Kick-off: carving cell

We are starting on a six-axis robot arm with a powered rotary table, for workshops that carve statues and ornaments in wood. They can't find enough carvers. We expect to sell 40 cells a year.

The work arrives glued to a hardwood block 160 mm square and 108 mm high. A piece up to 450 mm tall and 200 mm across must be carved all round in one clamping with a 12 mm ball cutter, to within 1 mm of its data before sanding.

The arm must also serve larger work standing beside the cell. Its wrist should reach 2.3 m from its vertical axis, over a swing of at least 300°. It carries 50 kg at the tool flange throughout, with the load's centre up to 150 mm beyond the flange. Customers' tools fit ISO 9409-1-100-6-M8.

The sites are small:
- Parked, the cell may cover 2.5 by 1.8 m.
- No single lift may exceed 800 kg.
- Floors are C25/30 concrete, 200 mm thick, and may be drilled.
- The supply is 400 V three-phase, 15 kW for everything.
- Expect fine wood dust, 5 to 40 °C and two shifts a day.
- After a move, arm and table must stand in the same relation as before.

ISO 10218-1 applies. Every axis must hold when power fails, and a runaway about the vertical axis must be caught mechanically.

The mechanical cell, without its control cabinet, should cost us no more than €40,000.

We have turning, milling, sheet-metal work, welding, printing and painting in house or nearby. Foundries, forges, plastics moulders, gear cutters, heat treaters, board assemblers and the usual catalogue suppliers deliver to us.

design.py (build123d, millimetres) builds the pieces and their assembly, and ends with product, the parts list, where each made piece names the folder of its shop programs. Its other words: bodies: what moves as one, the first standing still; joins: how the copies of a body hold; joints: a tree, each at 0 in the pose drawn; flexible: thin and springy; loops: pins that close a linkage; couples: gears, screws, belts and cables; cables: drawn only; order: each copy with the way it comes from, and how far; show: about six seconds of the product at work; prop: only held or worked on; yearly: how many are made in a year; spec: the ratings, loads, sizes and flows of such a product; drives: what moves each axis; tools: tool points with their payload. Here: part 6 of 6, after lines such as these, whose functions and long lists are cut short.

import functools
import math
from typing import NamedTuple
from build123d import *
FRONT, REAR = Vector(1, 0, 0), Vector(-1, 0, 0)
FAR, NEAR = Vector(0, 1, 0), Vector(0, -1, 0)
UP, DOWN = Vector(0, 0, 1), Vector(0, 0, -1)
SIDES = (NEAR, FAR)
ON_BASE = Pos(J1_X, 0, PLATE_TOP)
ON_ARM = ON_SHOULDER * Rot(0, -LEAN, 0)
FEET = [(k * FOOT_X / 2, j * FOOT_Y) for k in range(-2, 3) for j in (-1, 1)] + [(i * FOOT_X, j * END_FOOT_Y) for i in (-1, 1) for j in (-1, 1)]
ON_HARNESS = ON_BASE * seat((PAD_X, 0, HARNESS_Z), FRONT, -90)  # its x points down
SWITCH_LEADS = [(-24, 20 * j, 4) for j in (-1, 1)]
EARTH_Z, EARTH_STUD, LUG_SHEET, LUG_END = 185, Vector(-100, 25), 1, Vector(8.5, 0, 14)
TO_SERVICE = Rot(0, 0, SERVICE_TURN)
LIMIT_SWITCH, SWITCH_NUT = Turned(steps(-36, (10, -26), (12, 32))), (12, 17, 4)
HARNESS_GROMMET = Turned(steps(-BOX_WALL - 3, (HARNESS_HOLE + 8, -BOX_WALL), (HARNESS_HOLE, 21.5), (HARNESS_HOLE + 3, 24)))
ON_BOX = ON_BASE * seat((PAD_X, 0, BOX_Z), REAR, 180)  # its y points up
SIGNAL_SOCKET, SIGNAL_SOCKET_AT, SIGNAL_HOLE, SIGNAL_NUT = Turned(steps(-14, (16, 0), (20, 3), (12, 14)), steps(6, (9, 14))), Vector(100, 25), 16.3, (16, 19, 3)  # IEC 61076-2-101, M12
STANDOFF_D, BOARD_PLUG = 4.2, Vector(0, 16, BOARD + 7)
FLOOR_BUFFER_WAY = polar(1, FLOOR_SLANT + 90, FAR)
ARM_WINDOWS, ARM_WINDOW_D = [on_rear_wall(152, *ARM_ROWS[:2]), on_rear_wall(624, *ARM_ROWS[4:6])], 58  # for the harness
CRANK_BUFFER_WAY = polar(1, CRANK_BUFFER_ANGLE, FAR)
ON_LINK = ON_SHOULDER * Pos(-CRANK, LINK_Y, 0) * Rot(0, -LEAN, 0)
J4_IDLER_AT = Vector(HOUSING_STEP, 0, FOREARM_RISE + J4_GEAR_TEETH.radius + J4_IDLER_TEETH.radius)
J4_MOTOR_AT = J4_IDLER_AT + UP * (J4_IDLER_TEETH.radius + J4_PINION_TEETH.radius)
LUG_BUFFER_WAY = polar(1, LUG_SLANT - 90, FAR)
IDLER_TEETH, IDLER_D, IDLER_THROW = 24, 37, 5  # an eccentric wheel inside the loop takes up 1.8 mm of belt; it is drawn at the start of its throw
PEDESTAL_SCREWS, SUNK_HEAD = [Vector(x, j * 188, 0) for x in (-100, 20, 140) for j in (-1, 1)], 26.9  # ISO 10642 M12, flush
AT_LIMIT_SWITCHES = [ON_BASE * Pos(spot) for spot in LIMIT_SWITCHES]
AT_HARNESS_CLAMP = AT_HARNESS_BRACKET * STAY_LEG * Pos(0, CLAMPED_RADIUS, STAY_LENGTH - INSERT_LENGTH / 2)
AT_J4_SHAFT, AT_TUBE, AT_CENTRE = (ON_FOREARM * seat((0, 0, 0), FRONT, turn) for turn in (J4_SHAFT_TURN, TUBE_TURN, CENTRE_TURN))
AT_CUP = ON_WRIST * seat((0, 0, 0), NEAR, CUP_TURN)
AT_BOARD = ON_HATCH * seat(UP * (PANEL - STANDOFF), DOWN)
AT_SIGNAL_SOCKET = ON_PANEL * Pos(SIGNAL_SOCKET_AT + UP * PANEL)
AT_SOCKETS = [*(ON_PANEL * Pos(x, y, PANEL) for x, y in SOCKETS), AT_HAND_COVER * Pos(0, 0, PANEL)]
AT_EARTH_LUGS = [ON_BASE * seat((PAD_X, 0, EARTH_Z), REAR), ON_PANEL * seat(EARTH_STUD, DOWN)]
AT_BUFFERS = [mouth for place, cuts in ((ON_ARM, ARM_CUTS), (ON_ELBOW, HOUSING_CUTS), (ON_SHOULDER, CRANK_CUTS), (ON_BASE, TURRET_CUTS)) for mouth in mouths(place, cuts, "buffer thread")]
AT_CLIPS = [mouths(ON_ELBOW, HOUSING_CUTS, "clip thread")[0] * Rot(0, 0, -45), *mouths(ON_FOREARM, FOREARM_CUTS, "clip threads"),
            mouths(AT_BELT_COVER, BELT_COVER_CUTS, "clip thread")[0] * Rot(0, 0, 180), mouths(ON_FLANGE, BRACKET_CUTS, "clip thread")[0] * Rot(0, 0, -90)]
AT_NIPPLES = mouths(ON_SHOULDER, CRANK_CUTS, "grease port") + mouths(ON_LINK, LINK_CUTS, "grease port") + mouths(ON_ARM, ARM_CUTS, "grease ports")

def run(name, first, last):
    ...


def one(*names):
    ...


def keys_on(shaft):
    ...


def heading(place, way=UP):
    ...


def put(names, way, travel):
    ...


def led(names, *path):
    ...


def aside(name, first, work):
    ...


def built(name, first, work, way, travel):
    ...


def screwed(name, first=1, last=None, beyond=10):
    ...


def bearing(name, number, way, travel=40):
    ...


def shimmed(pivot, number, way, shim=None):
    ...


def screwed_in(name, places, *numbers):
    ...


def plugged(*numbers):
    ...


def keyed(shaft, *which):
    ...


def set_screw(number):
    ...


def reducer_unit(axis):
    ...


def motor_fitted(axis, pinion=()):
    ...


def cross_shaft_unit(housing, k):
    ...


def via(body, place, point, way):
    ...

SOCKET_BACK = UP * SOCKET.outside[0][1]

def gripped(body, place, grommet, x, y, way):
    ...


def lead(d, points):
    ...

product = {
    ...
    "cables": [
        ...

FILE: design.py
        *(lead(d, [via("frame", place, UP * LIMIT_SWITCH.outside[0][1], DOWN), via("frame", ON_BASE, (-165, 2 * y, 140), (1, y / 20, 0)),  # with slack to unplug it
                   via("frame", ON_BASE, (-175, 4 * y, 135), REAR), via("frame", ON_BASE, (-222, 2 * y, 138), (-1, -y / 20, 0)),
                   *gripped("frame", ON_HARNESS, HARNESS_GROMMET, x, y, -1), via("frame", AT_SIGNAL_SOCKET, (-y / 8, 0, SIGNAL_SOCKET.outside[0][1]), UP)])
          for place, (x, y, d) in zip(AT_LIMIT_SWITCHES, SWITCH_LEADS)),
        *(lead(2, [via("frame", AT_BOARD, BOARD_PLUG + FRONT * 5 * (pair - 2.5), UP), via("frame", ON_BOX, (12 * (pair - 2.5), 35, 35), NEAR),  # with slack to draw the hatch out
                   via("frame", AT_SOCKETS[socket], SOCKET_BACK + FAR * 9, UP)]) for pair, socket in enumerate((0, 1, 2, 3, 4, 6))),
        *(lead(5, [via("frame", AT_EARTH_LUGS[1], LUG_END, UP), end]) | {"finish": "green plastic"}
          for end in (via("frame", AT_EARTH_LUGS[0], LUG_END, DOWN), via("frame", AT_SOCKETS[0], SOCKET_BACK + Vector(-7, 7), UP))),
    ],
    "order": [
        {"put": one("Floor plate")}, put(run("Cross rib", 1, 4), DOWN, 70), put(run("Long rib", 1, 2), DOWN, 70), put(run("Eye block", 1, 2), DOWN, 60),
        put(run("Levelling foot", 1, len(FEET)), DOWN, 110), put(run("Foot nut", 1, len(FEET)), UP, 30), put("Lifting eye-1", NEAR, 40), put("Lifting eye-2", FAR, 40),
        put(run("Base dowel", 1, 2), UP, 30),
        *built("base", "Base-1", [put(run("Limit switch", 1, 2), DOWN, 60), put(run("Switch nut", 1, 2), DOWN, 40)], UP, 50),
        screwed("Base bolt"), put(run("Locating block", 1, 2), UP, 40), screwed("Block screw"),
        put(reducer_unit("J1"), UP, 120), screwed("J1 case bolt"), *built("centre gear", "J1 centre gear-1", [put("Sleeve seal-1", DOWN, 20)], UP, 30), screwed("Centre gear screw"),
        *built("turret", "Turret-1", [put("Buffer-4", FLOOR_BUFFER_WAY, 30), put(run("Lifting eye", 3, 6), UP, 40), put("Grommet-1", NEAR, 30), put("Grommet-2", FAR, 30)], UP, 100),
        screwed("J1 output bolt"), *built("sleeve", "Cable sleeve-1", [put("Sleeve bush-1", DOWN, 30), put("Sleeve bush-2", UP, 30)], UP, 200), put("Harness bracket-1", UP, 30), screwed("Sleeve screw"),
        put("Harness insert-1", heading(AT_HARNESS_CLAMP, FAR), 30), put("Harness clip-1", heading(AT_HARNESS_CLAMP), 30),
        *plugged(5, 6), *motor_fitted("J1", one("J1 pinion", "J1 pinion washer", "J1 pinion screw")),
        put("J2 stop pin-1", FAR, 160), put("Stop sleeve-1", NEAR, 60), put(run("Stop sleeve", 2, 4), FRONT, 80), put("J2 stop bar-1", NEAR, 370),
        *built("linkage", "Crank-1", [
            put("Buffer-3", CRANK_BUFFER_WAY, 30), bearing("32008", 1, NEAR), put("Pin spacer-1", FAR, 40), bearing("32008", 2, FAR),
            put("Pin Nilos ring-1", NEAR, 60), put("Pin Nilos ring-2", FAR, 60),  # they stick in the bearings' grease
            put("Link-1", heading(ON_LINK), 150), put("Fork bush-1", NEAR, 30), put("Fork bush-2", FAR, 30),
            put("Link pin-1", NEAR, 100), put("Pin cap-1", FAR, 20), screwed("Pin screw", 1, 1), bearing("32008", 3, NEAR), put("Pin spacer-2", FAR, 40), bearing("32008", 4, FAR),
            bearing("6016", 1, FAR), put("Lower arm-1", FAR, 120), put("Buffer-1", heading(AT_BUFFERS[0]), 30),
            *(put(f"Arm grommet-{k}", heading(ON_ARM * place), 30) for k, place in enumerate(ARM_WINDOWS, 1)), put("Elbow seal-1", NEAR, 50), put("Elbow seal-2", FAR, 50),
            *screwed_in("Grease nipple", AT_NIPPLES, 1, 2, 3, 4)], UP, 450),
        *built("J2 reducer", reducer_unit("J2"), [put("Shoulder dowel-2", NEAR, 30), put("Shoulder O-ring-2", FAR, 20)], FAR, 130), screwed("Shoulder output bolt", 11, 20),
        *built("J3 reducer", reducer_unit("J3"), [put("Shoulder dowel-1", FAR, 30), put("Shoulder O-ring-1", NEAR, 20)], NEAR, 130), screwed("Shoulder output bolt", 1, 10),
        put("Shoulder cover-2", FAR, 40), screwed("Shoulder case bolt", 17, 32), *plugged(3, 4), *motor_fitted("J2"),
        put("Shoulder cover-1", NEAR, 40), screwed("Shoulder case bolt", 1, 16), *plugged(1, 2), *motor_fitted("J3"),
        *built("elbow housing", "Elbow housing-1", [put("Gear room plug-1", FRONT, 30), put(run("Oil plug", 1, 2), FAR, 20), put("Breather-1", UP, 20), put("Buffer-2", LUG_BUFFER_WAY, 30)], UP, 200),
        put("Elbow shaft-1", NEAR, 260), put("Elbow sleeve-1", FAR, 100),
        *(step for k, side in enumerate(SIDES, 1) for step in (bearing("32914", k, side, 80), *shimmed("Elbow", k, side))),
        *built("lever", "Lever-1", [put("Link pin-2", NEAR, 100), *shimmed("Pin", 3, FAR, 1)[::-1]], NEAR, 80), *shimmed("Pin", 4, FAR, 2), put("Pin cap-2", FAR, 20), screwed("Pin screw", 2, 2),
        put("Elbow cap-1", NEAR, 20), screwed("Elbow cap screw", 1, 3), put("Elbow cap-2", FAR, 20), screwed("Elbow cap screw", 4, 6),
        aside("J4 shaft", "J4 shaft-1", [bearing("6016", 2, FRONT, 160), keyed("J4 shaft-1", 0), put("J4 shaft O-ring-1", FRONT, 20)]),
        aside("centre shaft", "Centre shaft-1", [bearing("6801", 1, FRONT), put("Mitre shim-1", FRONT, 30), keyed("Centre shaft-1", 1), put("Small mitre gear-1", FRONT, 30), set_screw(3)]),
        aside("tube shaft", "Tube shaft-1", [put("Steady bush-1", REAR, 240), put("Steady bush-2", FRONT, 240)]),
        aside("wrist shafts", "Wrist adapter-1", [put("Adapter O-ring-1", FRONT, 20), bearing("6006", 2, FRONT), put("Clamp ring-1", FRONT, 20), screwed("Clamp ring screw"),
                                                  put("@tube shaft", REAR, 80), led(keys_on("Tube shaft-1")[1], heading(AT_TUBE, FRONT) * 5, FRONT * 40),
                                                  put("Large mitre gear-1", FRONT, 40), set_screw(1), put("@centre shaft", FRONT, 900)]),
        aside("cluster", "Cluster pinion-1", [keyed("Cluster pinion-1", 0), put("Large mitre gear-2", FAR, 40), set_screw(2), bearing("6801", 2, FAR), bearing("6801", 3, NEAR)]),
        aside("wrist body", "Wrist body-1", [put("Stub axle-1", NEAR, 70), screwed("Stub flange screw"), put("@cluster", FAR, 150), put("Stub washer-1", FAR, 120), screwed("Stub screw", beyond=110), *plugged(7, 8)]),
        aside("J6 input", "J6 input shaft-1", [bearing("6204", 1, UP, 70), keyed("J6 input shaft-1", 0, 1), put("Small mitre gear-4", UP, 30), set_screw(6)]),
        *built("forearm", reducer_unit("J4"), [
            put("Forearm-1", FRONT, 30), screwed("Forearm screw"), put("@J4 shaft", REAR, 60), put("@wrist shafts", FRONT, 850), screwed("Adapter screw"),
            bearing("6006", 1, REAR, 80), led(keys_on("Tube shaft-1")[0], heading(AT_TUBE, FRONT) * 5, REAR * 40), put("Tube seal-1", REAR, 70),
            put("J5 gear-1", REAR, 70), put("J5 gear O-ring-1", REAR, 50), put("Gland washer-1", REAR, 40), put("Tube circlip-1", REAR, 40), put("Centre seal-1", REAR, 40),
            keyed("Centre shaft-1", 0), put("J6 gear-1", REAR, 40), put("Small circlip-1", REAR, 30)], FRONT, 320),
        screwed("J4 case screw"), bearing("6001", 1, REAR), put("Tail cap-1", REAR, 20), screwed("Tail cap screw"),
        aside("J4 idler", "J4 idler-1", [bearing("6001", 7, REAR), bearing("6001", 8, FRONT), put("Idler axle-1", REAR, 40), put("Small circlip-2", FRONT, 20)]),
        led("@J4 idler", FRONT * 7, J4_MOTOR_AT - J4_IDLER_AT, REAR * 180), put("Axle washer-1", REAR, 120), screwed("Axle screw", beyond=100),
        *motor_fitted("J4", one("J4 pinion", "Pinion washer", "Pinion screw")),
        *motor_fitted("J5", ["J5 pinion-1", "Pinion washer-2", "Pinion screw-2"]), *motor_fitted("J6", ["J6 pinion-1", "Pinion washer-3", "Pinion screw-3"]),
        put("@wrist body", FRONT, 80), screwed("Wrist screw"),
        *built("tilting housing", "Tilting housing-1", [put("@J6 input", DOWN, 130), put(reducer_unit("J6"), DOWN, 50), screwed("J6 case screw"),
                                                       put("Tool flange-1", DOWN, 20), screwed("Flange screw"), put("Tool dowel-1", DOWN, 20), *plugged(9, 10)], DOWN, 160),
        put(reducer_unit("J5"), NEAR, 90), screwed("J5 case screw", beyond=40), screwed("J5 output screw", beyond=30),
        *built("cup gear", "J5 input shaft-1", [keyed("J5 input shaft-1", 0), put("Cup gear key-1", heading(AT_CUP, FRONT), 15), put("Cup gear-1", NEAR, 70),
                                                put("Key washer-1", NEAR, 20), put("Input shaft shim-1", NEAR, 20), bearing("6001", 2, NEAR)], NEAR, 70),
        *built("wrist cover", "Wrist cover-1", [put("Wrist cover O-ring-1", FAR, 20)], NEAR, 30), screwed("Wrist cover screw"),
        *cross_shaft_unit("Cartridge", 1), *cross_shaft_unit("Trunnion", 2), screwed("Trunnion screw"), bearing("6812", 1, FAR),
        put(run("Pulley", 1, 2), FAR, 30), set_screw(7), set_screw(8), put("Toothed belt-1", FAR, 30), led(one("Idler hub", "Idler roller"), DOWN * IDLER_THROW, FAR * 30), screwed("Idler screw"),
        put("Belt cover-1", FAR, 40), screwed("Belt cover screw"),
        put("Spindle bracket-1", DOWN, 30), screwed("Bracket screw"), put(one("Spindle stator", "Spindle end cap", "Spindle rotor"), DOWN, 30), screwed("Spindle screw"), *(put(name, REAR, 50) for name in one("Collet", "Collet nut", "Cutter")),
        put(run("Cable clip", 1, len(AT_CLIPS)), FAR, 20), screwed("Clip screw"),
        put("Connector box-1", REAR, 30), screwed("Box screw", beyond=170), put("Harness grommet-1", REAR, 200), put("Earth lug-1", REAR, 180), screwed("Earth screw", beyond=170),
        *built("panel", "Connector panel-1", [put(run("Hybrid socket", 1, 7), REAR, 40), put(run("Socket nut", 1, 7), FRONT, 30), put("Signal socket-1", REAR, 30), put("Signal socket nut-1", FRONT, 30),
                                             put("Earth lug-2", FRONT, 20), screwed("Earth stud"), put("Earth nut-1", REAR, 30)], REAR, 50), screwed("Panel screw"),
        *built("hatch", "Cell hatch-1", [put(run("Standoff", 1, 4), REAR, 20), put("Backup board-1", FRONT, 30), screwed("Board screw")], REAR, 50), screwed("Hatch screw"),
        led("Base cover-1", heading(TO_SERVICE, FAR) * 10, UP * 20, heading(TO_SERVICE, FAR) * 450), screwed("Base cover screw"),
        *built("J1 stop", "J1 stop pin-1", [put("J1 stop sleeve-1", UP, 40)], FAR, 100), screwed("Stop pin screw", beyond=30),
        aside("table drive", "Table housing-1", [put(reducer_unit("Table"), UP, 50), screwed("Table case screw"), *motor_fitted("Table"), *plugged(11, 12)]),
        *built("pedestal", "Pedestal foot-1", [put("Pedestal column-1", UP, 30), put("Pedestal top-1", UP, 30), put(run("Pedestal eye", 1, 2), UP, 30)], UP, 50),
        screwed("Pedestal bolt"), put(run("Pedestal screw", 1, len(PEDESTAL_SCREWS)), UP, 50), put(run("Pedestal dowel", 1, 2), UP, 50), put("@table drive", UP, 220), screwed("Table housing bolt"),
        *built("hand hole cover", "Hand hole cover-1", [put("Hybrid socket-8", FAR, 40), put("Socket nut-8", NEAR, 30)], FAR, 40), screwed("Hand hole screw"),
        *built("faceplate", "Faceplate-1", [put("Dust skirt-1", DOWN, 30)], UP, 60), screwed("Faceplate bolt"),
        put(one("Chuck body") + run("Master jaw", 1, 4) + run("Jaw screw", 1, 4), UP, 30), screwed("Chuck bolt"), put(run("Soft jaw", 1, 4), UP, 30), screwed("Soft jaw screw"),
        *built("work", "Work block-1", [put("Statue-1", UP, 60)], UP, 90),
    ],
    "show": [
        {"move": {"J1": -18, "J4": 20, "J5": -25, "J6": 180}, "seconds": 1.3},
        {"move": {"J1": 0, "J2": 5, "J3": 3, "J4": 0, "J5": -3, "spindle": 1440}, "seconds": 1},
        {"move": {"J2": -0.8, "J3": 7, "J4": -10, "J5": -7, "Table": 180, "spindle": 4320}, "seconds": 1.5, "steady": True},
        {"move": {"J1": 2, "J2": 2.5, "J3": 15, "J4": 10, "J5": -15, "J6": 170, "Table": 360, "spindle": 7200}, "seconds": 1.5, "steady": True},
        {"move": {"J1": 30, "J2": -6, "J3": -8, "J4": 0, "J5": -40}, "seconds": 1.3},
    ],
    "spec": {"grams": 1290000, "volts": 400, "watts": 15000,  # an estimate: arm 550 kg, plate with ribs 545, table with its work 185, spindle 10
             "mates": [["Tool flange-1", "PCD 100"]]},
}
